**Background**

Rehabilitation clinics train walking with people whose legs are weak or limp after nerve injury. Two therapists now hold up each patient. The clinics want a gait rehabilitation exoskeleton on a wheeled walker frame, which carries the user, moves the legs and needs one attendant. A small workshop with plain machines will build 50 a year.

**Goals**

- Users weigh up to 90 kg and stand 1.55 to 1.75 m tall. The space between the leg units adjusts from 350 to 400 mm.
- A limp leg counts as 6 kg at the foot. The remaining 78 kg hangs in a pelvic sling, half on each side.
- Hips flex 90° and extend 20°, and knees flex 90°. Both reach 150° a second.
- The tallest users are raised at least 380 mm from sitting to standing within 40 s, and everyone can be lowered without power.
- A seat serves for rests and strapping in, and is out of the way during walking.
- The forearm supports together carry 900 N. A handgrip carries 400 N, and a strap held at a forearm support pulls down with 450 N. A trunk belt pulls forward with 200 N.
- One charge gives 45 minutes of walking.

**Constraints**

- Indoor use on level floors, through doors 1,000 mm wide and 2,000 mm high.
- Length at most 1,200 mm, mass at most 110 kg.
- The clinics' leg cuffs have four M5 screws on a 40 mm square. Their sling brackets have two M8 screws, 28.4 mm apart.
- An emergency stop must cut drive power without relying on software.
- Build cost at most 18,000 euros.

# The design

**What hangs, and what the joints must lift**

The user weighs 90 × 9.81 = 883 N. The hardest pose for a hip is a straight, limp leg held level. With the leg at its longest, 0.89 m to the ankle and 0.96 m to the foot plate, and estimated masses of 2.7, 2.4 and 1.1 kg for the machine's own thigh, shank and foot, that takes 9.81 × (6 × 0.96 + 1.1 × 0.94 + 2.4 × 0.53 + 2.7 × 0.10) = 82 N m. A knee lifting its shank level needs about 37 N m. Walking needs neither pose, so I treat 82 N m as a peak.

**A column behind the user**

A gantry with a hoist would pull straight up. Above a 1.75 m user it needs some 0.3 m for hoist and straps, which makes 2.05 m, and the door is 2.0 m. I put a telescopic column behind the user, with a beam reaching forward over the seat. At full height it stands 1,745 mm.

The price is a moment. The hips lie 721 mm ahead of the column, so the user applies 883 × 0.721 = 637 N m. The inner column is 110 mm square with a 2.5 mm wall, in S355, and sees 637,000 / 37,700 = 17 MPa from the user alone. The base reaches forward under the user. With the front castors trailing, their contact is still 141 mm ahead of the hips.

The outer column, 130 mm square, slides on acetal pads and buttons in grease. At the top of the travel these are only 248 mm apart, so the user alone puts 637 / 0.248 = 2.6 kN on each level. I estimate up to 900 N of friction. User and moving parts weigh about 1,440 N, so I buy a 3,000 N self-locking screw actuator with 440 mm of stroke. A red knob opens its braked release and lets the user sink without power.

**One handwheel for hip and forearm**

Each side has an aluminium carriage on two profile rails, moved by a Tr16 × 4 screw that locks itself. The carriage carries both the hip arm and the armrest, so one handwheel sets both. Half the user, 353 mm ahead of the carriage, plus 85 N m from the hip drive loads a guide block with (156 + 85) / 0.11 = 2.2 kN. It is rated at 11.4 kN.

The hip arm is one 10 mm S700MC plate with a single bend. Its 40 mm wide upright takes about 143 N m. Beside a bolt hole 31 mm is left, so that is at most 143,000 / 517 = 277 MPa. Sideways bending adds some 26 MPa. S355 would yield at 355 MPa, a thin margin for a piece that holds a person. S700MC yields at 680 MPa or more in this thickness. It takes more force to bend, but stands the bend's inner radius of 30 mm, three times the thickness.

The armrest tube is 38 × 2.5 mm. A 400 N push on the grip acts 507 mm ahead of the tube's upright: 203,000 / 2,323 = 87 MPa.

**Four joint drives of one design**

A linear actuator on a 60 mm crank has only 34 mm of lever at the ends of a 110° swing. It would need 82 / 0.034 = 2.4 kN at about 157 mm/s, and would stand out from the thigh. I choose a flat motor and a flat strain wave set on the joint's axis. The reducer is 17 mm long and the whole joint 86.5 mm thick.

The motor gives 0.73 N m rated and 0.95 N m at peak. At 75 % efficiency:

- Hip, 120 to 1: 65 N m rated, 85 N m peak, 175° a second.
- Knee, 100 to 1: 54 N m rated, 71 N m peak, 210° a second.

At 100 to 1 the hip would peak at 71 N m, below the 82 N m needed. The reducer allows 75 N m mean and 110 N m peak.

One crossed roller bearing, rated at 276 N m, carries each joint. The hub is 42CrMo4, with four gauged spokes that measure torque. Four coiled spring pins back up the flexspline's screws. At the hip's peak each would take 85 / (4 × 0.015) = 1.4 kN. They give a little, so a bought flexspline need not match the hub's holes exactly.

**Leg lengths and a passive ankle**

Thigh and shank are about 0.245 of stature each, so the users need 380 to 429 mm. The thigh slides from 370 to 450 mm and the shank from 360 to 440 mm, in channels milled in 7075, each clamped by two M6 screws.

A powered ankle would add about 1.3 kg at the foot. That is 11 N m more at the hip, 93 N m in all and over its peak. The ankle therefore turns freely from 25° down to 20° up, and a spring holds the toes up.

**A seat that swings out**

A flap hinged at the column would have to be some 660 mm long to reach under the hips. Folded up, it would hit the lowered beam, whose underside comes down to 814 mm. Instead, two 360 mm struts swing the seat's rear tube forward while its front tube rolls along the side frames. Folded, it stays below 750 mm. Lowered, four acetal rollers stand on the frames, the front pair beside the front posts. Gas springs help it up, and an index plunger locks both positions.

**Power, stop and cables**

Four joints at 12.5 A and the lift at 8 A draw 58 A. The 25.2 V pack gives 60 A, and 90 A for 10 s against a peak of 72 A. The stop button has two contacts. One drops the power relays. The other makes every joint's bridge short its motor without its controller.

Each joint has its own drive board, so flat harnesses run down the leg in place of long motor leads. They cross each joint on edge, at its axis. A fold in the thigh gives the length adjustment its 80 mm. The actuator hangs motor-up, so its cable rides with the outer column and never has to cross the telescope.

**Fifty a year at the price**

Six moulds for leg covers, troughs and control box, at perhaps 10,000 euros each, would add 1,200 euros to each machine in the first year. I sinter these pieces in PA12. The frame is sawn tube and laser-cut sheet, welded and coated. Links are milled, because bearing and seal seats must be bored in one set-up. Hubs and housings are turned. Dowel holes that join two pieces are reamed through both, so they need no close positions. Motors, reducers, bearings, actuator, rails, castors and gas springs are bought.

**Assembly and service**

Weld the frames, ream the dowelled pairs and mark them as sets, then coat. Lower the outer column on and fit pads and actuator. Add back plate, rails, carriages and screws, then the control box and hip arms. Build each drive into its link before the legs go on. Armrests, housing cover and seat come last. The face plate comes off with the battery, and two screws in each end plate open the greasing holes.

**Check against the brief**

The model below still lacks one change named in this list: a longer seat board. It protects the user, so it holds up the release. Two more depend on the clinics' answers: a seat that comes off, and brakes at hips and knees.

- User size: met for average proportions, 429 mm against the shank's 440 mm. That leaves 11 mm for longer shanks at 1.75 m, and 10 mm for shorter thighs at 1.55 m, so the spread of both has to be looked up. A 1.85 m user would need a shank of about 453 mm, which is too long.
- Width between legs: met, 315 to 455 mm between the inner plates.
- Joint angles: met at the joints, with hips at 105° and 30° and knees at 105°. With the thigh hanging straight, the heel meets the folded seat at 69° of knee bend, and the controller must keep out of there. A fault in it would drive the heel into the seat, wherever that folds: with the hip 20° back, the heel sweeps almost to the column. Either motor alone could do it, the hip's by swinging a bent leg back. So the hip's and the knee's own boards also watch both angles, which they send each other over the bus, and each shorts its motor in time. If the other's angle fails to come, it shorts its motor too. This is to be proven on each machine. The 90° of knee bend is missed with the thigh hanging: the clinics have to say whether they need it there, and if so the seat must come off for walking.
- Joint speed: 175° and 210° a second at 24 V, against 150°. At the pack's lowest 21 V the hip falls to 175 × 21 / 24 = 153° or less, so the voltage at which walking must end has to be worked out.
- Limp leg of 6 kg: met with the knee bent to a right angle, where a level thigh needs about 45 N m. Held straight and level it needs 82 N m, above the hip's rated 65 N m and only 3 N m below its peak, so that pose is to be tested.
- Sling load of 39 kg a side: about 300 MPa in the hip arm at the hip's peak torque, against a yield of 680 MPa: 680 / 300 = 2.3. The arm holds a person, so it is to be tested under overload. Each step swings the torque, so fatigue at the bolt hole must be calculated too.
- Lift: 440 mm in 29 s, of which a 1.75 m user takes 403 mm. Pad friction is to be tested.
- Lowering without power: provided, to be tested.
- Seat: missed. It is only a perch, since the hips lie near its front edge. A user not yet in the sling could slide off, so the board must reach farther under the thighs. How far has to be worked out, as weight ahead of the front rollers bends the one strut that is locked, and a longer board takes heel room when folded.
- Forearms, 900 N: 450 × 312 / 2,323 = 60 MPa in each arm tube, of S355 that yields at 355 MPa; the printed troughs are to be tested. Grip, 400 N: 87 MPa in the arm tube; the weld between the armrest and its bolted lug, which takes the whole twist, is to be tested.
- Strap, 450 N: met, 450 × 62 / 20 / 2 = 0.7 kN on each M4 screw under the armrest's saddle, which holds some 4 kN in grade 8.8.
- Trunk belt, 200 N: 139 N on each lower box post, with the belt at the middle of its loops. The loops' printed sockets are to be tested.
- Walking time: 9 Ah at an estimated 8 A is 67 minutes, to be tested.
- Doors: met. 826 mm at the widest armrest setting, 899 mm with the brake pedals swung out, 1,745 mm high.
- Length: met, 1,081 mm.
- Mass: budget 84 kg. A tally by groups comes nearer 96 kg, also under the limit. To be weighed.
- Cuffs and sling brackets: met, with four M5 threads on a 40 mm square and two M8 threads 28.4 mm apart.
- Emergency stop: met by its wiring, to be proven on each machine.
- Cost: not shown. Prices of bought parts and workshop hours must be added up against the 18,000 euros before release. The repeated drive, sawn tube, laser-cut sheet and mould-free covers serve it.

The joints have no holding brakes. After a stop, a raised leg sinks slowly, at an estimated 6° a second. The attendant can then move the leg by hand, but this stays open: the clinics haven't yet said whether a leg may sink after a stop. If not, hips and knees need brakes.

design.py (build123d, millimetres) builds the pieces and their assembly, and ends with product, the parts list, where each made piece names the folder of its shop programs. Its other words: bodies: what moves as one, the first standing still; joins: how the copies of a body hold; joints: a tree, each at 0 in the pose drawn; stops: copies that meet at the end of a range; loops: pins that close a linkage; couples: gears, screws, belts and cables; followers: pushed along until they touch; rolls: how it runs on the floor; springs: their two ends; cables: drawn only; order: each copy with the way it comes from, and how far; show: about six seconds of the product at work; along: threaded on before the wire is fixed; carries: the load of its use; yearly: how many are made in a year; spec: the ratings, loads, sizes and flows of such a product; drives: what moves each axis; tools: tool points with their payload; tolerances: datums, sizes and fits that matter, by piece. Part 1 of 4:

FILE: design.py
"""Gait rehabilitation exoskeleton on a wheeled walker frame with a lifting column and a folding seat.

It walks toward -y; its left side is +x. Of a pair, copy 1 is the left one. Of the four drives, 1 and 2 are the hips, 3 and 4 the knees.
"""

from functools import cache
from math import acos, asin, atan2, cos, degrees, hypot, radians, sin, tan

from build123d import *


SIDES = (1, -1)
X, Y, Z = Vector(1, 0, 0), Vector(0, 1, 0), Vector(0, 0, 1)
UP, DOWN = (Align.CENTER, Align.CENTER, Align.MIN), (Align.CENTER, Align.CENTER, Align.MAX)
CUT = Mode.SUBTRACT

# ISO metric screws: pitch, clearance hole, and the heads' diameter and height
PITCH = {3: 0.5, 4: 0.7, 5: 0.8, 6: 1, 8: 1.25, 10: 1.5, 12: 1.75, 16: 1.5}  # M16 is the fine thread
CLEAR = {3: 3.4, 4: 4.5, 5: 5.5, 6: 6.6, 8: 9, 10: 11}
HEADS = {"ISO4762": {3: (5.5, 3), 4: (7, 4), 5: (8.5, 5), 6: (10, 6), 8: (13, 8), 10: (16, 10)},
         "ISO7380": {3: (5.7, 1.65), 4: (7.6, 2.2), 5: (9.5, 2.75), 6: (10.5, 3.3), 8: (14, 4.4)},
         "ISO10642": {3: (6.72, 1.86), 4: (8.96, 2.48), 5: (11.2, 3.1), 6: (13.44, 3.72)},
         "TAPPING": {2.9: (5.5, 2.4), 4.2: (8, 3.5)}}
SHOULDER_HEADS = {8: (13, 5.5), 10: (16, 7), 12: (18, 9)}
TAPPING_PILOT, TAPPING_CLEAR, BOSS_D = 2.3, 3.2, 8
LEAD_IN, PRESS, BALL_PRESS = 0.4, 0.02, 0.012  # chamfer of fits; how much a pressed pin, and a bearing in an N7 seat, is larger than its hole

# Base
RAIL_W, RAIL_H, RAIL_WALL, BASE_L = 40, 80, 1.5, 1020
RAIL_X, RAIL_Z, PLUG_T = 355, 130, 3
DECK_Z = RAIL_Z + RAIL_H
FRAME, FRAME_WALL, FRAME_TOP = 35, 1.5, 418
FRAME_REAR, FRAME_FRONT = -45, -852
WINDOW_L, WINDOW_H = FRAME_REAR - FRAME_FRONT - 2 * FRAME, FRAME_TOP - FRAME - DECK_Z
WINDOW_Y = (FRAME_REAR + FRAME_FRONT) / 2
PANEL_T, PANEL_X = 1, 340.5
CROSS_W, CROSS_WALL, CROSS_Y = 120, 2.5, -63  # rear beam
GUSSET_W, GUSSET_H, GUSSET_T, GUSSET_R = 180, 180, 3, 20
STAY_D, STAY_KNUCKLE, STAY_X, STAY_Y = 8, 13, 349, -86.6
STAY_KNUCKLES, STAY_KNUCKLE_L, STAY_KNUCKLE_WALL = (25, 121), 20, 2.4
CASTOR_D, CASTOR_W, CASTOR_H, CASTOR_TRAIL, CASTOR_HEAD = 100, 32, 128, 36, 50
CASTOR_STEM, CASTOR_BASE, CASTOR_FORK = 12, 896, 36
BUSH_D, BUSH_THREAD, BUSH_NECK = 20, 28, 14

# Column
COLUMN_Y = -60
MAST, MAST_WALL, MAST_TOP = 110, 2.5, 1215
SLEEVE, SLEEVE_WALL, SLEEVE_LOW, SLEEVE_TOP = 130, 3, 823, 1640
LIFT_RANGE = (-340, 100)
PAD_T = (SLEEVE - MAST) / 2 - SLEEVE_WALL - 0.3  # pads and buttons are faced to suit each pair of tubes, and run in grease
PAD_W, PAD_H, PAD_OFF, PAD_SCREWS = 24, 60, 42, (9, 29)
BUTTON_PEG, BUTTON_Z, INSERT_D, INSERT_L = 10, MAST_TOP - 14, 6, 5
PIN_TOP, PIN_LOW, PIN_D, PIN_FLANGE, PIN_L = 1570, 470, 22, 26, 45
ACTUATOR_SHUT, ACTUATOR_ROD = PIN_TOP - PIN_LOW + LIFT_RANGE[0], 25
RELEASE_Z, RELEASE_D, RELEASE_TRAVEL = 1605, 12, 12  # knob for lowering by hand, on the column's back
DUCT, DUCT_WALL, DUCT_Y, DUCT_ENDS = (15, 10), 1, -18, (1240, 1530)  # the actuator's cable runs up the column's left side
HANDLE_D, HANDLE_WALL, HANDLE_R = 25, 1.5, 38
HANDLE_Z, HANDLE_SPAN, HANDLE_OUT, HANDLE_SWEEP, HANDLE_BACK = 1256, 468, 147, 60, 98
FLANGE_D, FLANGE_T, FLANGE_SEAT, FLANGE_PCD = 64, 14, 6, 47

# Beam and cross housing
WIDTH_Z, WIDTH_RANGE = 1214, (-30, 40)
BEAM, BEAM_WALL, BEAM_PLATE_W, BEAM_PLATE_T = 120, 2.5, 130, 6
BACK_Y, BACK_T, HOUSING_W, HOUSING_H = -380, 10, 580, 170
END_T, END_DEPTH, HOUSING_R, COVER_T = 12, 75, 16, 1.5
GREASE_Y = 23  # two screws in each end plate close the holes through which the guide blocks are greased
BEAM_BOLTS = [(x, z) for x in (-45, 45) for z in (-72, 72)]
COVER_SCREWS = (-250, -90, 90, 250)
CABLE_Z, CABLE_HOLE, BEAM_OUTLET_Y = -42, 16, -165  # way for the actuator's cable
GUIDE_Z, GUIDE_X, GUIDE_L, GUIDE_PITCH, GUIDE_H = 55, 155, 160, 60, 28  # size 15 profile rails
BLOCK_X, BLOCK_HOLES = 150, 26
GUIDE_PIN_D, GUIDE_PIN_L, GUIDE_PIN_RISE = 4, 12, 3.5  # each rail is pushed against two pins
CARRIAGE_T, CARRIAGE_EDGE = 20, 220
CARRIAGE_Y = BACK_Y - BACK_T - GUIDE_H - CARRIAGE_T / 2
NUT_D, NUT_L, NUT_FLANGE_T, NUT_SCREWS, LEAD = 24, 30, 8, 19, 4  # Tr16 x 4
JOURNAL_D, WHEEL_HUB_X, WHEEL_HUB_L = 12, 291.2, 24
WHEEL_D, WHEEL_RIM, WHEEL_DISH = 120, 16, 44
TONGUE_X, TONGUE_Z, TONGUE_W, TONGUE_H, TONGUE_PITCH = 65, -93, 20, 70, 25
TONGUE_PIN_D, TONGUE_PIN_L = 6, 20

# Armrests
ARM_X, ARM_Y, ARM_Z = 312, -445, 993
ARM_D, ARM_WALL, ARM_R, ARM_END = 38, 2.5, 76, -800
ARM_PLATE_Z, ARM_PLATE_T, ARM_PLATE_W, ARM_PLATE_ENDS = -100, 20, 56, (222, 346)
ARM_LUG_X, ARM_LUG_TOP, ARM_LUG_T, ARM_BOLTS = 172, -30, 12, [(x, z) for x in (184, 210) for z in (-42, -76)]
INDEX_PITCH, INDEX_STEPS, KNOB_POINT, KNOB_STUD, SADDLE_BOSS = 24, range(-1, 6), 6, 16, 8
COLLAR_D, COLLAR_L, COLLAR_SOCKET = 46, 56, 20
COLLAR_PIN, COLLAR_PINS = 6, (-10, 18)  # ahead of the arm tube's end
GRIP_TUBE, GRIP_WALL, GRIP_R, GRIP_Y = 22, 2, 44, -952
GRIP_D, GRIP_L, GRIP_TOP = 32, 125, 1180
SADDLE, SADDLE_L, SADDLE_Y, SADDLE_DROP, SADDLE_BORE = 48, 114, -697, 28, ARM_D + 0.7
SADDLE_RECESS, SADDLE_RECESS_DEPTH = (78, 30), 1.5
ARM_KEY_W, ARM_KEY_T, ARM_KEY_L, ARM_KEY_Y, KEY_PLAY = 8, 4, 100, -649, 0.4
SADDLE_EDGE, TROUGH_SCREWS = 17.5, 40
TROUGH_L, TROUGH_Y, TROUGH_R, TROUGH_ARC, TROUGH_FLAT = 172, -731, 86, 30, 6
TROUGH_EDGE_R, TROUGH_EDGE_ARC, TROUGH_WING, TROUGH_T, LINER_T = 10, 50, 24, 4, 4
TROUGH_RISE, HAUNCH = 6, (48, 16)  # the haunch carries the shell from the saddle's edge out to here
HANGER_W, HANGER_T, HANGER_H, HANGER_FOOT = 40, 14, 86, 6
RACK_T, RACK_TEETH, RACK_PITCH, RACK_DEPTH = 10, 5, 9, 22
LATCH_H, LATCH_DEPTH, LATCH_SCREWS = 32, 40, (-8, 8)

# Control box; its own origin is the middle of the rim that the face plate lies on
BOX_AT = Vector(0, -648, 1186)
BOX_W, BOX_H, BOX_D, BOX_WALL, PLATE_T, LUG_DEPTH = 266, 284, 100, 3.5, 2.5, 9.5
BOX_SLOPES = ((36, 44), (67, 31))  # at top and bottom: where the slope starts, and its fall
RIM_SCREWS = [(x, z) for x in (-127, 127) for z in (-102, -35, 31, 97)] + [(x, z) for x in (-90, 0, 90) for z in (-136, 136)]
LUG_SCREWS = [(s * x, z) for s in SIDES for x in (87, 114) for z in (72, -123)]
VENTS = [(x, z) for x in (-53, 53) for z in (96, 119)]
BATTERY, BATTERY_Z, CRADLE_WALL = (150, 44, 78), 15, 2.5
CRADLE_SCREWS = [(x, z) for x in (-83, -48, 48, 83) for z in (-46, 46)]
POSTS, POST_D = [(x, z) for x in (-40, 40) for z in (4, 74)], 16
POST_PAD_W, POST_PAD_Z, POST_PAD_T = 160, (-14, 92), 4.5
LOOP_D, LOOP_WALL, LOOP_R, LOOP_X, LOOP_Y, LOOP_Z, LOOP_SPAN = 30, 1.5, 50, 196, 48, -23, 198
LOOP_END, LOOP_SCREW_X = 98, 112
FAN, FAN_HOLES, FANS = 40, 32, [(-103, 14), (103, 14)]
MAIN_BOARD, MAIN_BOARD_Z, MAIN_BOARD_RISE = (156, 100), 34, 8
MAIN_HOLES = [(x, y) for x in (-72, 0, 72) for y in (-44, 44)]
STOP_AT, CHARGE_AT, PENDANT_AT = (80, 20), (83, -68), (-25, 48)
SWITCH_X, LEAD_AT, LEAD_IN_Z, LEAD_HOLE = -70, (40, -20), -28, 10
MAIN_PLUGS = {"left hip": (66, -22, 12), "left knee": (66, -34, 12), "right hip": (-66, -22, 12), "right knee": (-66, -34, 12), "battery": (0, -35, 17), "lift": (0, 36, 12), "pendant": (-30, 43, 9),
              "stop": (52, 43, 9), "switch": (-52, 43, 9), "left fan": (73, 30, 9), "right fan": (-73, 30, 9), "charger": (-71, 10, 12), "muscles": (73, 12, 9)}  # x, y, height
PCB_T = 1.6
PACK_VOLTS, MOTOR_AMPS, LIFT_AMPS = 25.2, (12.5, 16), 8  # a joint's motor: rated and peak

# Legs. A leg piece's own origin is on its joint's axis: y runs up the link, z outward from the inner face, x rearward on the left leg
LEG_X, HIP_Y, HIP_Z, THIGH, SHANK = 192, -781, 870, 370, 420
HIP_RANGE, KNEE_RANGE, ANKLE_RANGE, OVERRUN = (-30, 105), (-2, 105), (-25, 20), 3
THIGH_RANGE, SHANK_RANGE = (0, 80), (-60, 20)
HEAD_D, HIP_CAP_D, HEAD_STEP, HEAD_TOP, SKIN = 96, 88, 59, 82, 2
PLATE_IN = -4.5  # the inner plates stand off the levers, and the harnesses run on edge between them
PLATE_OUT = PLATE_IN + PLATE_T
THIGH_ROWS = [(0, 46, 61), (50, 44, 61), (90, 39, 57), (140, 34, 53), (200, 32, 51), (312, 31, 50)]  # down the link, half width, height
SHANK_ROWS = [(0, 46, 62), (50, 44, 62), (80, 40, 57), (115, 33, 52), (180, 31, 50), (270, 31, 50)]
LEVER_IN, LEVER_T, LEVER_D, LEVER_BORE, LEVER_PCD, LEVER_SINK = 7, 10, 90, 40.2, 65, 0.9
LEVER_OUT = LEVER_IN + LEVER_T
ARM_BEND_R, ARM_BEND_X, ARM_BAND = 30, 118, (95, 135)
SLING_HOLES = [(38, 81), (60, 99)]  # M8, for the brackets of the pelvic sling
LINK_IN, LINK_OUT, LINK_W, LINK_L, LINK_NECK, LINK_FLOOR, LINK_WALLS = 22.5, 33, 50, 250, 56, 27, 37
SLIDE_W, SLIDE_PLAY, SLIDE_L, BAR_T, BAR_TOP = 30, 0.2, 285, 17.8, 138
THIGH_CLAMPS, SHANK_CLAMPS, SLOT_W = (185, 215), (175, 200), 6.4
NUT_PLATE_W, NUT_PLATE_T, NUT_PLATE_Z = 11.6, 6, 36.5
PLATE_SCREWS = [(x, y) for x in (-20, 20) for y in (-180, -220)]
CUFF_SCREWS, LINK_RAILS = [(x, y) for x in (-20, 20) for y in (-200, -240)], -174  # M5 for the cuffs, and where the rails that hold them begin
THROAT, ISLAND_W, ISLAND_END, ISLAND_SCREW, GUIDE_LINER, THROAT_ANGLE = 7, 20, 30, 25, 1, 22.5  # cable guide on each joint's axis
HARNESS_T, FOLD_X, FOLD_Y = 2.5, 16, (-100, -138)  # flat harness 2.5 x 7, and the fold that gives the thigh's 80 of travel
DRIVE_BOARD, DRIVE_BOARD_Y, DRIVE_BOARD_RISE = (47, 80), -125, 5
DRIVE_HOLES = [(x, y) for x in (-20, 20) for y in (-36, 36)]
DRIVE_PLUGS = {"supply": (-9.2, 40, 4.3), "bus": (-19.4, 25, 6), "motor": (6.3, 40, 4.3), "rotor": (19, -13, 6), "angle": (-19, -13, 6), "torque": (19, -24, 6), "foot": (-6, -36, 6)}  # x, y, height
GAP_PAD, GAP_PAD_Y = (34, 14), 9

HUB_D, HUB_SHOULDER, HUB_FACE, SPOKE_R, SPOKE_L, SPOKE_W = 74, 46, 22, 25, 6, 8
SPOKE_RELIEF, LEAD_GROOVE, HUB_PIN_D, HUB_PIN_BORE, HUB_PIN_L, SHIM_T = 1, 7, 4, 2.4, 12, 0.2
BEARING_ID, BEARING_OD, BEARING_IN, BEARING_OUT, SEAL_OD = 40, 65, 25, 35, 54
FLEX_IN, FLEX_BOSS, FLEX_BORE, FLEX_PCD, FLEX_R = 37, 40, 20, 30, 31.5  # flat strain wave set, size 25
SPLINE_IN, SPLINE_OUT, SPLINE_D, SPLINE_PCD, RATIOS = 47, 54, 85, 75, {"hip": 120, "knee": 100}
WAVE_FACE, WAVE_WEB, WAVE_BORE, SHIELD_T, CARRIER_D = 53.5, 50.5, 24, 0.5, 44
CASE_D, CAN_D, CAN_TOP, CAP_OUT, PILOT_L, PILOT_BORE = 90, 83, 76, 79, 4, 67
STATOR_D, STATOR_BORE, STATOR_IN, STACK, WINDING, ROTOR_BORE = 70, 51, 60.3, 10, 5, 40
SPINDLE_D, SPINDLE_IN, CARRIER_TOP, BALL_OD, BALL_W = 12, 58, 68, 21, 5  # two 6801
NOTCH_R, STOP_R, STOP_HALF, BUFFER_T, BUFFER_H = 39.5, (40, 50), 12, 2, 12  # the stop is a lug of the link, with a buffer on each flank
READER_ANGLE, READER_SCREWS, ENCODER_SCREWS = -58, [(45.5, -5), (45.5, 5)], [(-17, 0), (17, 0)]

# Ankles and feet
HORN, UPRIGHT_IN, UPRIGHT_T, UPRIGHT_SCREWS, PIN_SEAT, ANKLE_PIN_D = 16, 5, 21, (-31, -46), 5, 12
ANKLE_BLOCK_X, ANKLE_BLOCK_T, ANKLE_BLOCK_TOP, ANKLE_SCREW = (-22, 27), 22, 75, 48
ANKLE_DOWEL_D, FOOT_DOWELS, BLOCK_DOWELS = 8, [(-22, -38), (22, -38)], [(0, 30), (0, 66)]
SPRING_X, SPRING_D, SPRING_WIRE, SPRING_L, SPRING_FREE, SPRING_COILS = 16, 12, 2, 43, 55, 12
PLUNGER_D, PLUNGER_L, PLUNGER_FLOOR, PLUNGER_BORE, PLUNGER_DOME, PLUNGER_RANGE = 14.35, 28, 4, 12.3, 14, (-4.2, 8)
FOOT_W, FOOT_HEEL, FOOT_TOE, FOOT_T, FOOT_Z, SOLE_T, FOOT_BEND = 122, 101, -216, 6, 8, 3, 9
FOOT_LUGS, FOOT_LUG_W, FOOT_LUG_H, FOOT_TAB_W, FOOT_TAB_H = (-54, -135), 28, 33, 68, 50
FOOT_SENSORS, FILM_T, FILM_D, FILM_TAIL, LEAD_SLOT = (71, -145), 0.2, 25, 115, (46, -37)  # heel and toe; their tails end under the slot ahead of the tab
ANKLE_Z = HIP_Z - THIGH - SHANK

# Seat. Its own origin is the middle of the rear tube, z its face
PIVOT_Y, PIVOT_Z, STRUT_L, STRUT_LEAN, STRUT_X, STRUT_D, STRUT_WALL = -171, 362, 360, 8, 326, 16, 3
SHAFT_D, STRUT_HUB_D, STRUT_EYE_D, STRUT_EYE_W, STRUT_HUB_ENDS = 16, 28, 34, 18, (313, 337.3)
BRACKET_X, BRACKET_T, BRACKET_W, BRACKET_DROP = RAIL_X - FRAME / 2, 10, 56, 58
CRANK_X, CRANK_T, CRANK_L, CRANK_W, CRANK_STOP, CRANK_STOP_D = BRACKET_X + BRACKET_T + 1.1, 6, 66, 18, 24, 6
LOCK_R, LOCK_D, LOCK_THREAD, LOCK_PIN, LOCK_TRAVEL = 44, 16, 26, 8, 8  # index plunger in the left bracket
GAS_ANCHOR, GAS_D, GAS_TUBE, GAS_EYE = (-574, 354), 28, (35, 365), 10
SEAT_TUBE, SEAT_WALL, SEAT_SPAN, SEAT_SIDE_X = 25, 2, 292, 245
GLIDE_D, GLIDE_X, GLIDE_L, GLIDE_PLAY, GLIDE_PIN_D = 38, 336, 40, 0.3, 10
TUBE_END_L, TUBE_END_SEAT = 26, 7
BOW_X, BOW_R, BOW_ANGLE, BOW_SCREW_X, BOW_NECK = 216, 45, 33, 120, 145  # the front tube dips under the board
SEAT_W, SEAT_NOSE, SEAT_BOARD_T, LEATHER_T, SEAT_SCREW_X = 440, 31, 12, 1.2, 170
RIVET_NUT_D, RIVET_NUT_L, SEAT_WASHER_T, CROSS_PIN = 7, 9, 1.5, 5


def polar(r, count, start=0):
    return [(r * cos(a), r * sin(a)) for a in (radians(start + 360 * k / count) for k in range(count))]


def level(spots, z):
    return [(x, y, z) for x, y in spots]


def place(origin, z_way=Z, x_way=None):
    return Plane(origin=origin, z_dir=z_way, x_dir=x_way).location


LEVER_BOLTS, FLEX_BOLTS = polar(LEVER_PCD / 2, 8), polar(FLEX_PCD / 2, 8, 22.5)
CASE_BOLTS, MOTOR_BOLTS, WAVE_BOLTS = polar(SPLINE_PCD / 2, 12, 15), polar(SPLINE_PCD / 2, 6), polar(FLEX_PCD / 2, 4)
HUB_PINS = polar(FLEX_PCD / 2, 4)
FLANGE_BOLTS = polar(FLANGE_PCD / 2, 3, 90)
GUIDE_HOLES = (-GUIDE_PITCH, 0, GUIDE_PITCH)
BLOCK_BOLTS = [(x * BLOCK_HOLES / 2, y * BLOCK_HOLES / 2) for x in SIDES for y in SIDES]
GUIDE_PINS = [(s * GUIDE_X + x, k * GUIDE_Z - 7.5 - GUIDE_PIN_D / 2) for s in SIDES for k in SIDES for x in GUIDE_HOLES[::2]]
GREASE_HOLES = [(-GREASE_Y, k * GUIDE_Z) for k in SIDES]
TONGUE_BOLTS, TONGUE_PINS = (-TONGUE_PITCH, 0, TONGUE_PITCH), (-TONGUE_PITCH / 2, TONGUE_PITCH / 2)
END_X = (HOUSING_W - END_T) / 2
TONGUE_L = CARRIAGE_Y - CARRIAGE_T / 2 - (HIP_Y + ARM_BEND_X + ARM_BEND_R + LEVER_T)
POST_L = BACK_Y - BACK_T - BOX_AT.Y - BOX_D - POST_PAD_T
SADDLE_RANGE = (ARM_END + COLLAR_SOCKET - SADDLE_Y + SADDLE_L / 2, ARM_Y - ARM_R - SADDLE_Y - SADDLE_L / 2 + 6)
FOOT_X = LEG_X + UPRIGHT_IN - FOOT_W / 2
STRUT_TOP = Vector(0, PIVOT_Y - STRUT_L * sin(radians(STRUT_LEAN)), PIVOT_Z + STRUT_L * cos(radians(STRUT_LEAN)))
CRANK_PIN = Vector(0, PIVOT_Y + CRANK_L * sin(radians(STRUT_LEAN)), PIVOT_Z - CRANK_L * cos(radians(STRUT_LEAN)))
GAS_PIN = Vector(0, *GAS_ANCHOR)
GAS_L = (CRANK_PIN - GAS_PIN).length
STRUT_COPES = ((0, STRUT_HUB_D), (STRUT_L, STRUT_EYE_D))
GLIDE_Z = FRAME_TOP + GLIDE_D / 2
SEAT_TILT = degrees(asin((STRUT_TOP.Z - GLIDE_Z) / SEAT_SPAN))
SEAT_SWING = degrees(acos((GLIDE_Z - PIVOT_Z) / STRUT_L)) - STRUT_LEAN


# ---------------------------------------------------------------- features

def outline(*corners):
    """A sketch through corners (x, y) or (x, y, radius)."""
    with BuildSketch() as sketch:
        Polygon(*[c[:2] for c in corners], align=None)
        for x, y, r in (c for c in corners if len(c) == 3):
            fillet(sketch.vertices().sort_by_distance((x, y, 0))[0], r)
    return sketch.sketch


def mirrored(*corners):
    """An outline that is symmetric about y, from its right half."""
    return outline(*corners, *[(-c[0], *c[1:]) for c in reversed(corners)])


def rounded(w, h, r, at=(0, 0)):
    with BuildSketch() as sketch, Locations(at):
        RectangleRounded(w, h, r)
    return sketch.sketch


def sector(inner, outer, start, end):
    with BuildSketch() as sketch:
        with BuildLine():
            near, far = CenterArc((0, 0), inner, start, end - start), CenterArc((0, 0), outer, start, end - start)
            Line(near @ 0, far @ 0)
            Line(near @ 1, far @ 1)
        make_face()
    return sketch.sketch


def strip(start, heading, thickness, *moves):
    """The section of a bent sheet. Its one face runs from start; a move is a length, or (radius, angle to the left); the metal lies on its right."""
    with BuildSketch() as sketch:
        with BuildLine():
            ends = []
            for off in (0, thickness):
                way = X.rotate(Axis.Z, heading)
                at = first = Vector(*start) + way.rotate(Axis.Z, -90) * off
                for move in moves:
                    edge = JernArc(at, way, move[0] + off * (1 if move[1] > 0 else -1), move[1]) if isinstance(move, tuple) else Line(at, at + way * move)
                    at, way = edge @ 1, edge % 1
                ends.append((first, at))
            for pair in zip(*ends):
                Line(*pair)
        make_face()
    return sketch.sketch


def pad(sketch, start, end, plane=Plane.XY, mode=Mode.ADD):
    extrude(plane.offset(start) * sketch, amount=end - start, dir=plane.z_dir, mode=mode)


def brick(xs, ys, zs, mode=Mode.ADD):
    with Locations(Vector(*[(a + b) / 2 for a, b in (xs, ys, zs)])):
        Box(*[abs(b - a) for a, b in (xs, ys, zs)], mode=mode)


def turned(*corners, mode=Mode.ADD):
    """Revolves a half section about z: corners (r, z) or (r, z, chamfer)."""
    points = []
    for k, c in enumerate(corners):
        at = Vector(*c[:2])
        points += [at + (Vector(*corners[(k + n) % len(corners)][:2]) - at).normalized() * c[2] for n in (-1, 1)] if len(c) == 3 else [at]
    revolve(Plane.XZ * outline(*[(p.X, p.Y) for p in points]), Axis.Z, mode=mode)


def ring(outer, bore, low, high, mode=Mode.ADD):
    turned((bore / 2, low), (outer / 2, low), (outer / 2, high), (bore / 2, high), mode=mode)


def stud(spots, way, d, length, mode=Mode.ADD):
    with Locations(*[place(p, way) for p in spots]):
        Cylinder(d / 2, length, align=UP, mode=mode)


def drill(spots, way, d, depth):
    stud(spots, way, d, depth, CUT)


def tap(spots, way, size, depth):
    """A blind thread, drilled three pitches deeper."""
    drill(spots, way, size, depth)
    drill(spots, way, size - PITCH[size], depth + 3 * PITCH[size])


def countersink(spots, way, size, depth, d=None, sink=0):
    drill(spots, way, d or CLEAR[size], depth)
    head = HEADS["ISO10642"][size][0] / 2 + sink
    with Locations(*[place(p, way) for p in spots]):
        Cone(head, size / 2, head - size / 2, align=UP, mode=CUT)


def box_tube(w, h, wall, length):
    """A rectangular hollow section along z, with an outside corner radius of two walls."""
    pad(rounded(w, h, 2 * wall), 0, length)
    pad(rounded(w - 2 * wall, h - 2 * wall, wall), 0, length, mode=CUT)


def bent_tube(points, radius, d, wall):
    with BuildLine(mode=Mode.PRIVATE) as path:
        FilletPolyline(*points, radius=radius)
    with BuildSketch(Plane(points[0], z_dir=Vector(points[1]) - Vector(points[0])), mode=Mode.PRIVATE) as section:
        Circle(d / 2)
        Circle(d / 2 - wall, mode=CUT)
    sweep(section.sketch, path.wire())


def round_faces(size):
    """Two places on each face of a square column: (x, y) and the way out."""
    return [((way * (size / 2) + way.cross(Z) * (s * PAD_OFF)), way) for way in (X, Y, -X, -Y) for s in SIDES]


# ---------------------------------------------------------------- base

def make_rail():
    length = BASE_L - 2 * PLUG_T
    with BuildPart() as rail:
        box_tube(RAIL_W, RAIL_H, RAIL_WALL, length)
        drill([(0, -RAIL_H / 2, (length + s * CASTOR_BASE) / 2) for s in SIDES], Y, BUSH_D, RAIL_WALL)
    return rail.part


def make_castor_bush():
    """Welded to the rail's floor, and through the rail's open end to its roof."""
    flange, r, roof = RAIL_Z - CASTOR_H, BUSH_D / 2 - 0.1, DECK_Z - RAIL_WALL - CASTOR_H
    with BuildPart() as bush:
        turned((0, 0), (14, 0), (14, flange), (r, flange), (r, BUSH_THREAD + 8), (BUSH_NECK / 2, BUSH_THREAD + 12), (BUSH_NECK / 2, roof, 1), (0, roof))
        tap([(0, 0, 0)], Z, CASTOR_STEM, BUSH_THREAD)
    return bush.part


def make_rear_beam():
    with BuildPart() as beam:
        box_tube(CROSS_W, RAIL_H, CROSS_WALL, 2 * RAIL_X - RAIL_W)
        drill([(0, -RAIL_H / 2, RAIL_X - RAIL_W / 2)], Y, 6, CROSS_WALL)  # vent for welding
    return beam.part


def mitre(z, way):
    """Cuts the end of a frame tube at 45 degrees; its side at +x stays long."""
    pad(outline((FRAME / 2, z), (-FRAME / 2, z), (-FRAME / 2, z - way * FRAME)), -FRAME, FRAME, Plane.XZ, CUT)


def make_post():
    with BuildPart() as post:
        box_tube(FRAME, FRAME, FRAME_WALL, FRAME_TOP - DECK_Z)
        mitre(FRAME_TOP - DECK_Z, 1)
    return post.part


def make_top_rail():
    with BuildPart() as rail:
        box_tube(FRAME, FRAME, FRAME_WALL, FRAME_REAR - FRAME_FRONT)
        mitre(0, -1)
        mitre(FRAME_REAR - FRAME_FRONT, 1)
    return rail.part


def make_rear_stub():
    with BuildPart() as stub:
        box_tube(FRAME, FRAME, FRAME_WALL, RAIL_X - FRAME / 2 - MAST / 2)
    return stub.part


def bracket_outline(gap=0):
    return mirrored((BRACKET_W / 2 + gap, -BRACKET_DROP - gap, 8), (BRACKET_W / 2 + gap, FRAME_TOP - FRAME - PIVOT_Z + gap))


def make_side_panel():
    with BuildPart() as panel:
        Box(WINDOW_L, WINDOW_H, PANEL_T, align=UP)
        pad(Pos(PIVOT_Y - WINDOW_Y, PIVOT_Z - DECK_Z - WINDOW_H / 2) * bracket_outline(0.5), 0, PANEL_T, mode=CUT)
    return panel.part


def make_rear_panel():
    with BuildPart() as panel:
        Box(PANEL_X - GUSSET_W / 2, WINDOW_H, PANEL_T, align=UP)
    return panel.part


def make_column_gusset():
    with BuildPart() as gusset:
        pad(rounded(GUSSET_W, GUSSET_H, GUSSET_R), 0, GUSSET_T)
    return gusset.part


def make_stay():
    with BuildPart() as stay:
        Cylinder(STAY_D / 2, WINDOW_H, align=UP)
    return stay.part


def make_stay_collar():
    with BuildPart() as collar:
        ring(STAY_KNUCKLE, STAY_KNUCKLE - 2 * STAY_KNUCKLE_WALL, 0, STAY_KNUCKLE_L)
    return collar.part


def make_pivot_bracket():
    with BuildPart() as bracket:
        pad(bracket_outline(), -BRACKET_T / 2, BRACKET_T / 2)
        drill([(0, 0, -BRACKET_T / 2)], Z, SHAFT_D + 2, BRACKET_T)
        drill([(*crank_stop(), -BRACKET_T / 2)], Z, CRANK_STOP_D - PRESS, BRACKET_T)
        drill(level(polar(LOCK_R, 1, STRUT_LEAN - 90), -BRACKET_T / 2), Z, LOCK_D, BRACKET_T)
    return bracket.part


def crank_stop():
    """Where the pin stands that the folded crank rests against, from the pivot."""
    at = Vector(-(CRANK_W + CRANK_STOP_D) / 2, -CRANK_STOP).rotate(Axis.Z, STRUT_LEAN)
    return at.X, at.Y


def make_spring_lug():
    top = FRAME_TOP - FRAME - GAS_ANCHOR[1]
    with BuildPart() as lug:
        pad(mirrored((12, -12, 10), (18, top)), -CRANK_T / 2, CRANK_T / 2)
        drill([(0, 0, -CRANK_T / 2)], Z, 6, CRANK_T)
    return lug.part


def tube_plug(w, h, wall, head):
    pad(rounded(w, h, 2 * wall), 0, head)
    pad(rounded(w - 2 * wall, h - 2 * wall, wall), -14, 0)
    pad(rounded(w - 2 * wall - 4, h - 2 * wall - 4, 1), -14, 0, mode=CUT)


def make_rail_plug():
    with BuildPart() as plug:
        tube_plug(RAIL_W, RAIL_H, RAIL_WALL, PLUG_T)
    return plug.part


def make_castor_head():
    with BuildPart() as head:
        turned((0, -9.9), (8.5, -9.9), (8.5, -7.9), (6, -7.9), (6, -5), (CASTOR_HEAD / 2, -5), (CASTOR_HEAD / 2, 0, 2), (CASTOR_STEM / 2, 0), (CASTOR_STEM / 2, 25, 1), (0, 25))
    return head.part


def make_castor_fork(brake=False):
    top, sheet, axle = -5.2, 2.5, (CASTOR_TRAIL, CASTOR_D / 2 - CASTOR_H)
    with BuildPart() as fork:
        with BuildSketch(Plane.XY.offset(top)):
            Circle(CASTOR_HEAD / 2)
            Rectangle(CASTOR_HEAD - 4, CASTOR_FORK + 2 * sheet)
            Circle(6.1, mode=CUT)
        extrude(amount=-sheet)
        leg = outline((2 - CASTOR_HEAD / 2, top), (2 - CASTOR_HEAD / 2, top - 16, 10), (axle[0] - 4, axle[1] - 14, 12), (axle[0] + 16, axle[1] - 6, 10), (axle[0] + 12, top - 22, 20), (CASTOR_HEAD / 2 - 2, top))
        for s in SIDES:
            pad(leg, s * CASTOR_FORK / 2, s * (CASTOR_FORK / 2 + sheet), Plane.XZ)
            stud([(axle[0], s * CASTOR_FORK / 2, axle[1])], Y * s, 13.6, sheet + 3.2)
        stud([(axle[0], -CASTOR_FORK / 2, axle[1])], Y, 8, CASTOR_FORK)
        if brake:  # the pedal, released
            pad(outline((24, -19), (24, -22), (62, -24), (92, -31), (93, -28), (63, -21)), -CASTOR_FORK / 2, CASTOR_FORK / 2, Plane.XZ)
    return fork.part


def make_castor_wheel():
    hub = CASTOR_FORK / 2 - 0.2
    with BuildPart() as wheel:
        half = [(4.1, hub), (9, hub), (9, 9), (36, 9), (37, CASTOR_W / 2), (CASTOR_D / 2, CASTOR_W / 2, 10)]
        revolve(Plane.XZ * outline(*half, *[(r, -z, *more) for r, z, *more in reversed(half)]), Axis.Z)
    return wheel.part


# ---------------------------------------------------------------- column

def make_mast():
    with BuildPart() as mast:
        box_tube(MAST, MAST, MAST_WALL, MAST_TOP - DECK_Z)
        for s in SIDES:
            drill([(s * MAST / 2, 0, PIN_LOW - DECK_Z)], X * -s, PIN_D, MAST_WALL)
        for at, out in round_faces(MAST):
            drill([at + Z * (BUTTON_Z - DECK_Z)], -out, BUTTON_PEG, MAST_WALL)
    return mast.part


def make_slide_button():
    with BuildPart() as button:
        turned((0, -4), (BUTTON_PEG / 2 + 0.05, -4, 0.8), (BUTTON_PEG / 2 + 0.05, 0), (PAD_W / 2 - 1, 0), (PAD_W / 2 - 1, PAD_T, 1), (0, PAD_T))
    return button.part


def handle_flanges():
    return [place((s * SLEEVE / 2, COLUMN_Y, HANDLE_Z + k * HANDLE_SPAN / 2), X * s, Y * s) for s in SIDES for k in SIDES]


def make_sleeve():
    origin = Vector(0, COLUMN_Y, SLEEVE_LOW)
    with BuildPart() as sleeve:
        box_tube(SLEEVE, SLEEVE, SLEEVE_WALL, SLEEVE_TOP - SLEEVE_LOW)
        for s in SIDES:
            drill([(s * SLEEVE / 2, 0, PIN_TOP - SLEEVE_LOW)], X * -s, PIN_D, SLEEVE_WALL)
        for at, out in round_faces(SLEEVE):
            drill([at + Z * z for z in PAD_SCREWS], -out, CLEAR[5], SLEEVE_WALL)
        for flange in handle_flanges():
            drill([(flange * Pos(*p)).position - origin for p in FLANGE_BOLTS], -flange.z_axis.direction, RIVET_NUT_D, SLEEVE_WALL)
        drill([(SLEEVE / 2, DUCT_Y - COLUMN_Y, RELEASE_Z - SLEEVE_LOW)], -X, LEAD_HOLE, SLEEVE_WALL)
        drill([(0, SLEEVE / 2, RELEASE_Z - SLEEVE_LOW)], -Y, RELEASE_D + 0.3, SLEEVE_WALL)
    return sleeve.part


def make_column_cap():
    with BuildPart() as cap:
        tube_plug(SLEEVE, SLEEVE, SLEEVE_WALL, 5)
    return cap.part


def make_slide_pad():
    with BuildPart() as slide:
        pad(rounded(PAD_W - 2, PAD_H, 3, (0, PAD_H / 2)), 0, PAD_T)
        drill([(0, y, 0) for y in PAD_SCREWS], Z, INSERT_D, PAD_T)
    return slide.part


def make_pin_sleeve():
    with BuildPart() as sleeve:
        turned((5.25, -PIN_L), (PIN_D / 2 - 0.05, -PIN_L, 1), (PIN_D / 2 - 0.05, 0), (PIN_FLANGE / 2, 0), (PIN_FLANGE / 2, 2, 0.5), (8.5, 2), (8.5, -10), (5.25, -10))
    return sleeve.part


def make_pin_nut():
    with BuildPart() as nut:
        turned((0, -PIN_L), (PIN_D / 2 - 0.05, -PIN_L, 1), (PIN_D / 2 - 0.05, 0), (PIN_FLANGE / 2, 0), (PIN_FLANGE / 2, 2, 0.5), (0, 2))
        tap([(0, 0, -PIN_L)], Z, 10, 20)
        with Locations(*[(0, s * 7, -2) for s in SIDES]):  # holes for a pin spanner
            Cylinder(2, 4, align=UP, mode=CUT)
            Cone(0.2, 2, 1.1, align=DOWN, mode=CUT)
    return nut.part


def make_actuator_case():
    """Inline screw actuator, hung from its rear eye: motor, gear and release clutch, then the tube in which the nut runs."""
    wide, stroke, end = SLEEVE - 2 * PIN_L, LIFT_RANGE[1] - LIFT_RANGE[0], 30 - ACTUATOR_SHUT
    with BuildPart() as case:
        turned((0, -16), (30, -16, 3), (30, -180), (20, -190), (20, end + 20), (22, end + 20), (22, end), (ACTUATOR_ROD / 2 + 0.15, end), (ACTUATOR_ROD / 2 + 0.15, -210 - stroke), (16, -210 - stroke), (16, -200), (0, -200))
        pad(mirrored((15, -17), (15, 15, 14)), -wide / 2, wide / 2, Plane.YZ)
        drill([(-wide / 2, 0, 0)], X, 10.2, wide)
    return case.part


def make_actuator_rod():
    wide, top = MAST - 2 * PIN_L, ACTUATOR_SHUT - 200
    with BuildPart() as rod:
        turned((0, -13), (ACTUATOR_ROD / 2, -13, 2), (ACTUATOR_ROD / 2, top - 10), (15.8, top - 10), (15.8, top), (0, top))
        for s in SIDES:
            brick((s * wide / 2, s * 20), (-20, 20), (-14, 14), CUT)
        drill([(-wide / 2, 0, 0)], X, 10.2, wide)
    return rod.part


def make_release_bush():
    """Panel end of the Bowden cable that opens the actuator's clutch; its brake then lets the load sink."""
    r = RELEASE_D / 2
    with BuildPart() as bush:
        turned((0, -26), (r, -26, 0.6), (r, 0), (9, 0), (9, 3, 0.5), (2.55, 3), (2.55, -6), (4.05, -6), (4.05, -9 - RELEASE_TRAVEL), (0, -9 - RELEASE_TRAVEL))
    return bush.part


def make_release_knob():
    low = -9 - RELEASE_TRAVEL
    with BuildPart() as knob:
        revolve(Plane.XZ * outline((0, low), (4, low), (4, low + 3), (2.5, low + 3), (2.5, 3), (7, 3), (7, 15, 3), (16, 18, 2), (16, 28, 6), (0, 28)), Axis.Z)
    return knob.part


def make_cable_duct():
    with BuildPart() as duct:
        box_tube(*DUCT, DUCT_WALL, DUCT_ENDS[1] - DUCT_ENDS[0])
    return duct.part


def handle_path():
    """From the column's side out, swept back, down, and in again."""
    x, y = HANDLE_OUT + HANDLE_BACK * cos(radians(HANDLE_SWEEP)), HANDLE_BACK * sin(radians(HANDLE_SWEEP))
    upper = [(0, 0, HANDLE_SPAN / 2), (HANDLE_OUT, 0, HANDLE_SPAN / 2), (x, y, HANDLE_SPAN / 2)]
    return upper + [(x, y, -z) for x, y, z in reversed(upper)]


def make_handle():
    with BuildPart() as handle:
        bent_tube(handle_path(), HANDLE_R, HANDLE_D, HANDLE_WALL)
    return handle.part


def make_handle_flange():
    """A thick rose, with its screws sunk."""
    with BuildPart() as flange:
        turned((HANDLE_D / 2 + 0.1, 0), (FLANGE_D / 2, 0), (FLANGE_D / 2, FLANGE_T, 2.5), (HANDLE_D / 2 + 0.1, FLANGE_T))
        drill(level(FLANGE_BOLTS, 0), Z, CLEAR[5], FLANGE_T)
        drill(level(FLANGE_BOLTS, FLANGE_T), -Z, 10.5, FLANGE_T - FLANGE_SEAT)
    return flange.part


# ---------------------------------------------------------------- beam and cross housing

def make_beam():
    """As wide as the column's flat, so that its walls hand the moment straight to the column's."""
    root = COLUMN_Y - SLEEVE / 2
    with BuildPart() as beam:
        box_tube(BEAM, BEAM, BEAM_WALL, root - BACK_Y - BEAM_PLATE_T)
        drill([(BEAM / 2, CABLE_Z, root - BEAM_OUTLET_Y)], -X, LEAD_HOLE, BEAM_WALL)
    return beam.part


def make_beam_plate():
    with BuildPart() as plate:
        pad(rounded(BEAM_PLATE_W, HOUSING_H, 10), 0, BEAM_PLATE_T)
        drill(level(BEAM_BOLTS, 0), Z, CLEAR[8], BEAM_PLATE_T)
        pad(rounded(BEAM - 24, BEAM - 14, 12), 0, BEAM_PLATE_T, mode=CUT)
    return plate.part


def make_back_plate():
    with BuildPart() as plate:
        Box(HOUSING_W, HOUSING_H, BACK_T, align=UP)
        drill(level(BEAM_BOLTS, 0), Z, 8, BACK_T)
        drill([(s * GUIDE_X + x, k * GUIDE_Z, 0) for s in SIDES for k in SIDES for x in GUIDE_HOLES], Z, 4, BACK_T)
        drill(level(GUIDE_PINS, 0), Z, GUIDE_PIN_D - PRESS, BACK_T)
        drill([(s * END_X, k * GUIDE_Z, 0) for s in SIDES for k in SIDES], Z, CLEAR[5], BACK_T)
        countersink([(x, z + BOX_AT.Z - WIDTH_Z, 0) for x, z in POSTS], Z, 6, BACK_T)
        drill([(0, CABLE_Z, 0)], Z, CABLE_HOLE, BACK_T)
        tap([(x, HOUSING_H / 2, BACK_T / 2) for x in COVER_SCREWS], -Y, 4, 8)
    return plate.part


def make_box_post():
    with BuildPart() as post:
        turned((0, 0), (POST_D / 2, 0, LEAD_IN), (POST_D / 2, POST_L, LEAD_IN), (0, POST_L))
        tap([(0, 0, 0)], Z, 6, 14)
        tap([(0, 0, POST_L)], -Z, 6, 14)
    return post.part


def make_end_plate():
    with BuildPart() as plate:
        pad(outline((0, -HOUSING_H / 2), (0, HOUSING_H / 2), (-END_DEPTH, HOUSING_H / 2, HOUSING_R), (-END_DEPTH, -HOUSING_H / 2)), -END_T / 2, END_T / 2)
        drill([(CARRIAGE_Y - BACK_Y + BACK_T, 0, -END_T / 2)], Z, JOURNAL_D + 2, END_T)
        tap([(0, k * GUIDE_Z, 0) for k in SIDES], -X, 5, 12)
        drill(level(GREASE_HOLES, -END_T / 2), Z, 8, END_T)
    return plate.part


def make_housing_cover():
    front = -BACK_T - END_DEPTH
    notch = TONGUE_Z + TONGUE_H / 2 + 2
    with BuildPart() as cover:
        pad(strip((0, HOUSING_H / 2), 180, COVER_T, -front - HOUSING_R, (HOUSING_R, 90), HOUSING_H - HOUSING_R + 2), -HOUSING_W / 2, HOUSING_W / 2, Plane.YZ)
        pad(mirrored((122, -HOUSING_H), (122, notch, 4), (14, notch, 4), (14, CABLE_Z + 10, 8)), -front - 1, -front + COVER_T + 1, Plane.XZ, CUT)  # for tongues and cable
        for x, z in POSTS[1::2]:  # slots, so that it lifts off past the box's posts
            pad(rounded(POST_D + 2, HOUSING_H, POST_D / 2, (x, z + BOX_AT.Z - WIDTH_Z + (POST_D + 2 - HOUSING_H) / 2)), -front - 1, -front + COVER_T + 1, Plane.XZ, CUT)
        drill([(x, -BACK_T / 2, HOUSING_H / 2) for x in COVER_SCREWS], Z, CLEAR[4], COVER_T)
    return cover.part


def guide_section(play):
    return mirrored((7.5 + play, 0), (7.5 + play, 6), (5.5 + play, 8), (5.5 + play, 10), (7.5 + play, 12 - play), (7.5 + play, 15 + play))


def make_guide_rail():
    with BuildPart() as rail:
        pad(guide_section(0), -GUIDE_L / 2, GUIDE_L / 2, Plane.YZ)
        drill([(x, 0, 15) for x in GUIDE_HOLES], -Z, CLEAR[4], 15)
        drill([(x, 0, 15) for x in GUIDE_HOLES], -Z, 7.5, 5.3)
    return rail.part


def make_guide_block():
    with BuildPart() as block:
        brick((-19.7, 19.7), (-17, 17), (4.3, GUIDE_H))
        brick((-30.7, 30.7), (-16.5, 16.5), (4.5, GUIDE_H - 1))
        pad(guide_section(0.05), -31, 31, Plane.YZ, CUT)
        drill(level(BLOCK_BOLTS, GUIDE_H), -Z, 4, 6)
    return block.part


def make_carriage():
    """Symmetric about its middle plane, so that one piece serves both sides; x is measured from the product's middle."""
    inner, foot = TONGUE_X - 18, ARM_PLATE_Z - ARM_PLATE_T / 2
    low, slot = TONGUE_Z - TONGUE_H / 2, CARRIAGE_EDGE - NUT_L + WIDTH_RANGE[0] - WIDTH_RANGE[1] - 6
    with BuildPart() as carriage:
        pad(outline((inner, low, 4), (inner + 40, low, 8), (inner + 70, foot, 12), (CARRIAGE_EDGE, foot, 3),
                    (CARRIAGE_EDGE, -NUT_D / 2 - 0.2), (slot, -NUT_D / 2 - 0.2, 7), (slot, NUT_D / 2 + 0.2, 7), (CARRIAGE_EDGE, NUT_D / 2 + 0.2), (CARRIAGE_EDGE, 32, 4), (BLOCK_X + 24, GUIDE_Z + 21, 8),
                    (BLOCK_X - 24, GUIDE_Z + 21, 8), (84, 14, 20), (84, -34, 12), (inner, low + TONGUE_H + 4, 6)), -CARRIAGE_T / 2, CARRIAGE_T / 2)
        drill([(BLOCK_X + x, k * GUIDE_Z + y, -CARRIAGE_T / 2) for k in SIDES for x, y in BLOCK_BOLTS], Z, CLEAR[4], CARRIAGE_T)
        drill([(TONGUE_X, TONGUE_Z + z, -CARRIAGE_T / 2) for z in TONGUE_BOLTS], Z, CLEAR[8], CARRIAGE_T)
        drill([(TONGUE_X, TONGUE_Z + z, -CARRIAGE_T / 2) for z in TONGUE_PINS], Z, TONGUE_PIN_D, CARRIAGE_T)
        drill(level(ARM_BOLTS, -CARRIAGE_T / 2), Z, 8, CARRIAGE_T)
        tap([(CARRIAGE_EDGE, k * NUT_SCREWS, 0) for k in SIDES], -X, 5, 10)
    return carriage.part


def make_tongue():
    seat, depth = (TONGUE_PIN_D - PRESS) / 2, TONGUE_PIN_L / 2 + 3
    with BuildPart() as tongue:
        Box(TONGUE_W, TONGUE_H, TONGUE_L, align=UP)
        for z, way in ((0, Z), (TONGUE_L, -Z)):
            tap([(0, y, z) for y in TONGUE_BOLTS], way, 8, 17)
            drill([(0, y, z) for y in TONGUE_PINS], way, 2 * seat, depth)
            with Locations(*[place(Vector(0, y, z) + way * depth, way) for y in TONGUE_PINS]):  # the drill's point
                Cone(seat, 0, 0.6 * seat, align=UP, mode=CUT)
    return tongue.part

def make_lead_screw():
    """Along z, measured from the product's middle. The collars at the thread's ends stop the nut."""
    # The inner collar is a ring that is pinned on after the nut; it is drawn as one with the screw
    tip, collar = CARRIAGE_EDGE - NUT_L + WIDTH_RANGE[0], CARRIAGE_EDGE + NUT_FLANGE_T + WIDTH_RANGE[1]
    bush, end = END_X - END_T / 2 - 1, WHEEL_HUB_X + WHEEL_HUB_L
    with BuildPart() as screw:
        turned((0, tip - 3), (11, tip - 3), (11, tip), (8, tip), (8, collar), (11, collar), (11, bush), (JOURNAL_D / 2 - 0.02, bush), (JOURNAL_D / 2 - 0.02, end, 0.5), (0, end))
        brick((JOURNAL_D / 2 - 2.5, JOURNAL_D), (-2, 2), (WHEEL_HUB_X + 4, WHEEL_HUB_X + 20), CUT)  # keyway, DIN 6885
        drill([(0, 0, end)], -Z, 4, 12)
    return screw.part


def make_lead_nut():
    with BuildPart() as nut:
        pad(rounded(NUT_D + 0.2, 2 * NUT_SCREWS + 14, 7), 0, NUT_FLANGE_T)
        Cylinder(NUT_D / 2, NUT_L, align=DOWN)
        drill([(0, 0, -NUT_L)], Z, 16.1, NUT_L + NUT_FLANGE_T)
        drill([(0, k * NUT_SCREWS, 0) for k in SIDES], Z, CLEAR[5], NUT_FLANGE_T)
    return nut.part


def make_key():
    with BuildPart() as key:
        brick((JOURNAL_D / 2 - 2.5, JOURNAL_D / 2 + 1.5), (-2, 2), (4, 20))
    return key.part


def make_handwheel():
    rim = (WHEEL_D - WHEEL_RIM) / 2
    with BuildPart() as wheel:
        Cylinder(15, WHEEL_HUB_L, align=UP)
        pad(mirrored((13, WHEEL_HUB_L - 14), (rim - 2, WHEEL_DISH - 6), (rim - 2, WHEEL_DISH + 3), (11, WHEEL_HUB_L - 1)), -14, 14, Plane.XZ)  # two spokes
        revolve(Plane.XZ * rounded(WHEEL_RIM - 2, WHEEL_RIM, 6, (rim + 1, WHEEL_DISH)), Axis.Z)
        revolve(Plane.XZ * Pos(rim - 2, WHEEL_DISH) * outline((0, 0), (6, 0), (10, 52, 7), (0, 52)), Axis((rim - 2, 0, 0), Z))  # handle
        drill([(0, 0, 0)], Z, JOURNAL_D, WHEEL_HUB_L)
        brick((0, JOURNAL_D / 2 + 1.8), (-2.02, 2.02), (0, WHEEL_HUB_L), CUT)
    return wheel.part


# ---------------------------------------------------------------- armrests

def make_arm_lug():
    """Butts against the arm plate's inner end and is bolted to the carriage's face; x is measured from the product's middle."""
    low, high, end = ARM_PLATE_Z - ARM_PLATE_T / 2, ARM_PLATE_Z + ARM_PLATE_T / 2, ARM_PLATE_ENDS[0]
    with BuildPart() as lug:
        pad(outline((ARM_LUG_X, low, 6), (end, low), (end, high), (end + 12, high), (end + 12, high + 12, 6), (end, ARM_LUG_TOP, 6), (ARM_LUG_X, ARM_LUG_TOP, 6)), -ARM_LUG_T / 2, ARM_LUG_T / 2)
        drill(level(ARM_BOLTS, -ARM_LUG_T / 2), Z, CLEAR[8], ARM_LUG_T)
    return lug.part


def make_arm_plate():
    """Its origin is on the axis of the arm tube, which is welded into it."""
    inner, outer = (x - ARM_X for x in ARM_PLATE_ENDS)
    with BuildPart() as plate:
        pad(rounded(outer - inner, ARM_PLATE_W, 3, ((inner + outer) / 2, 0)), -ARM_PLATE_T / 2, ARM_PLATE_T / 2)
        drill([(0, 0, -ARM_PLATE_T / 2)], Z, ARM_D + 0.4, ARM_PLATE_T)
    return plate.part


def arm_path():
    return [(0, 0, WIDTH_Z + ARM_PLATE_Z + ARM_PLATE_T / 2 - ARM_Z), (0, 0, 0), (0, ARM_END - ARM_Y, 0)]


@cache
def make_arm_tube_left():
    """A row of holes in its inner side takes the point of the saddle's knob."""
    with BuildPart() as tube:
        bent_tube(arm_path(), ARM_R, ARM_D, ARM_WALL)
        drill([(-ARM_D / 2, SADDLE_Y - ARM_Y + k * INDEX_PITCH, 0) for k in INDEX_STEPS], X, KNOB_POINT + 0.5, ARM_D / 2)
        drill([(0, ARM_END - COLLAR_PINS[0] - ARM_Y, ARM_D / 2)], -Z, COLLAR_PIN, ARM_D)
    return tube.part


def make_arm_tube_right():
    return mirror(make_arm_tube_left(), Plane.YZ)


def make_arm_key():
    """Plug-welded under the arm tube: it keeps the saddle upright, and its knob in line with the holes."""
    with BuildPart() as key:
        Box(ARM_KEY_W, ARM_KEY_L, ARM_KEY_T, align=DOWN)
        drill([(0, k * (ARM_KEY_L / 2 - 15), 0) for k in (-1, 0, 1)], -Z, 5, ARM_KEY_T)
    return key.part


def make_arm_plug():
    shank = ARM_D / 2 - ARM_WALL + 0.3  # squeezed by the tube's bore
    with BuildPart() as plug:
        turned((0, 0), (shank - 3, 0), (shank - 3, -12), (shank, -12, 1), (shank, 0), (ARM_D / 2, 0), (ARM_D / 2, 2, 1), (0, 2))
    return plug.part


def grip_path():
    return [(0, ARM_END - GRIP_Y, 0), (0, 0, 0), (0, 0, GRIP_TOP - 4 - ARM_Z)]


def make_grip_tube():
    with BuildPart() as tube:
        bent_tube(grip_path(), GRIP_R, GRIP_TUBE, GRIP_WALL)
        drill([(0, ARM_END - COLLAR_PINS[1] - GRIP_Y, GRIP_TUBE / 2)], -Z, COLLAR_PIN, GRIP_TUBE)
    return tube.part


def make_grip():
    with BuildPart() as grip:
        Cylinder(GRIP_D / 2, GRIP_L, align=DOWN)
        fillet(grip.edges().filter_by(GeomType.CIRCLE), 3)
        drill([(0, 0, -4)], -Z, GRIP_TUBE - 0.7, GRIP_L)
    return grip.part


def make_collar():
    front, bore, socket = COLLAR_L - COLLAR_SOCKET, GRIP_TUBE / 2 + 0.15, ARM_D / 2 + 0.2
    with BuildPart() as collar:
        turned((socket, -COLLAR_SOCKET, LEAD_IN), (COLLAR_D / 2, -COLLAR_SOCKET, 1.5), (COLLAR_D / 2, front, 3), (bore, front, LEAD_IN), (bore, 0), (socket, 0))
        drill([(0, -COLLAR_D / 2, z) for z in COLLAR_PINS], Y, COLLAR_PIN, COLLAR_D)
    return collar.part


def trough_screws():
    return [(s * SADDLE_EDGE, k * TROUGH_SCREWS) for s in SIDES for k in SIDES]


def saddle_recess():
    return Plane.YZ.offset(SADDLE / 2) * rounded(*SADDLE_RECESS, 5.5)


def make_saddle():
    with BuildPart() as saddle:
        brick((-SADDLE / 2 - SADDLE_BOSS, SADDLE / 2), (-SADDLE_L / 2, SADDLE_L / 2), (-SADDLE_DROP, SADDLE / 2))
        drill([(0, -SADDLE_L / 2, 0)], Y, SADDLE_BORE, SADDLE_L)
        Box(ARM_KEY_W + KEY_PLAY, SADDLE_L, SADDLE_BORE / 2 + ARM_KEY_T + KEY_PLAY, align=DOWN, mode=CUT)
        extrude(saddle_recess(), amount=-SADDLE_RECESS_DEPTH, mode=CUT)
        drill([(-SADDLE / 2 - SADDLE_BOSS, 0, 0)], X, 8, SADDLE / 2)
        tap(level(trough_screws(), SADDLE / 2), -Z, 4, 7)
        tap([(s * SADDLE_EDGE, 0, -SADDLE_DROP) for s in SIDES], Z, 4, 8)
    return saddle.part


def make_star_knob():
    """Its point enters one of the arm tube's holes, and the shoulder behind it clamps the saddle."""
    with BuildPart() as knob:
        turned((0, -KNOB_STUD - 4), (KNOB_POINT / 2, -KNOB_STUD - 4, 0.8), (KNOB_POINT / 2, -KNOB_STUD), (4, -KNOB_STUD), (4, 0), (9, 0), (10, 12), (25, 16), (25, 28, 3), (0, 28))
        drill(level(polar(29, 7), 0), Z, 17, 28)
    return knob.part


def trough_section(depth, thickness, wing):
    """The trough's section, depth below the liner's face: a wide arc whose edges turn up."""
    edge, lean = (TROUGH_EDGE_R + depth, TROUGH_EDGE_ARC), TROUGH_ARC + TROUGH_EDGE_ARC
    moves = [edge, TROUGH_FLAT, (TROUGH_R + depth, 2 * TROUGH_ARC), TROUGH_FLAT, edge]
    a, b = radians(TROUGH_ARC), radians(lean)
    x = (TROUGH_R + depth) * sin(a) + TROUGH_FLAT * cos(a) + edge[0] * (sin(b) - sin(a)) + wing * cos(b)
    z = (TROUGH_R + depth) * (1 - cos(a)) + TROUGH_FLAT * sin(a) + edge[0] * (cos(a) - cos(b)) + wing * sin(b) - depth
    return strip((-x, z), -lean, thickness, *([wing, *moves, wing] if wing else moves))


def make_trough():
    """Its origin is on the saddle's top."""
    y = SADDLE_Y - TROUGH_Y
    with BuildPart() as trough:
        pad(mirrored((SADDLE / 2, 0), HAUNCH), -y - SADDLE_L / 2, -y + SADDLE_L / 2, Plane.XZ)
        stud([(0, -TROUGH_L / 2, TROUGH_RISE + LINER_T + TROUGH_R)], Y, 2 * (TROUGH_R + LINER_T + 1), TROUGH_L, CUT)
        pad(Pos(0, TROUGH_RISE + LINER_T) * trough_section(LINER_T, TROUGH_T, 0), -TROUGH_L / 2, TROUGH_L / 2, Plane.XZ)
        drill([(a, y + b, 0) for a, b in trough_screws()], Z, CLEAR[4], 20)
        drill([(a, y + b, 4) for a, b in trough_screws()], Z, 8.4, 20)
    return trough.part


def make_trough_liner():
    """Its wings rise toward the elbow."""
    lean = radians(TROUGH_ARC + TROUGH_EDGE_ARC)
    section = trough_section(0, LINER_T, TROUGH_WING)
    tip = section.vertices().sort_by(Axis.Y)[-1]
    with BuildPart() as liner:
        pad(section, -TROUGH_L / 2, TROUGH_L / 2, Plane.XZ)
        for s in SIDES:
            wing = Plane((s * abs(tip.X), 0, tip.Y), x_dir=Y * s, z_dir=(s * sin(lean), 0, -cos(lean)))
            pad(outline((s * TROUGH_L / 2, 0), (-s * TROUGH_L / 2, 2 - TROUGH_WING), (-s * TROUGH_L / 2, 0)), -1, LINER_T + 1, wing, CUT)
    return liner.part


def hanger_screws():
    """Heights of the latch's two screws and the rack's two, below the saddle."""
    return [-HANGER_FOOT - LATCH_H / 2 - 1 + z for z in LATCH_SCREWS] + [-HANGER_H + RACK_PITCH * k for k in (1, RACK_TEETH - 1)]
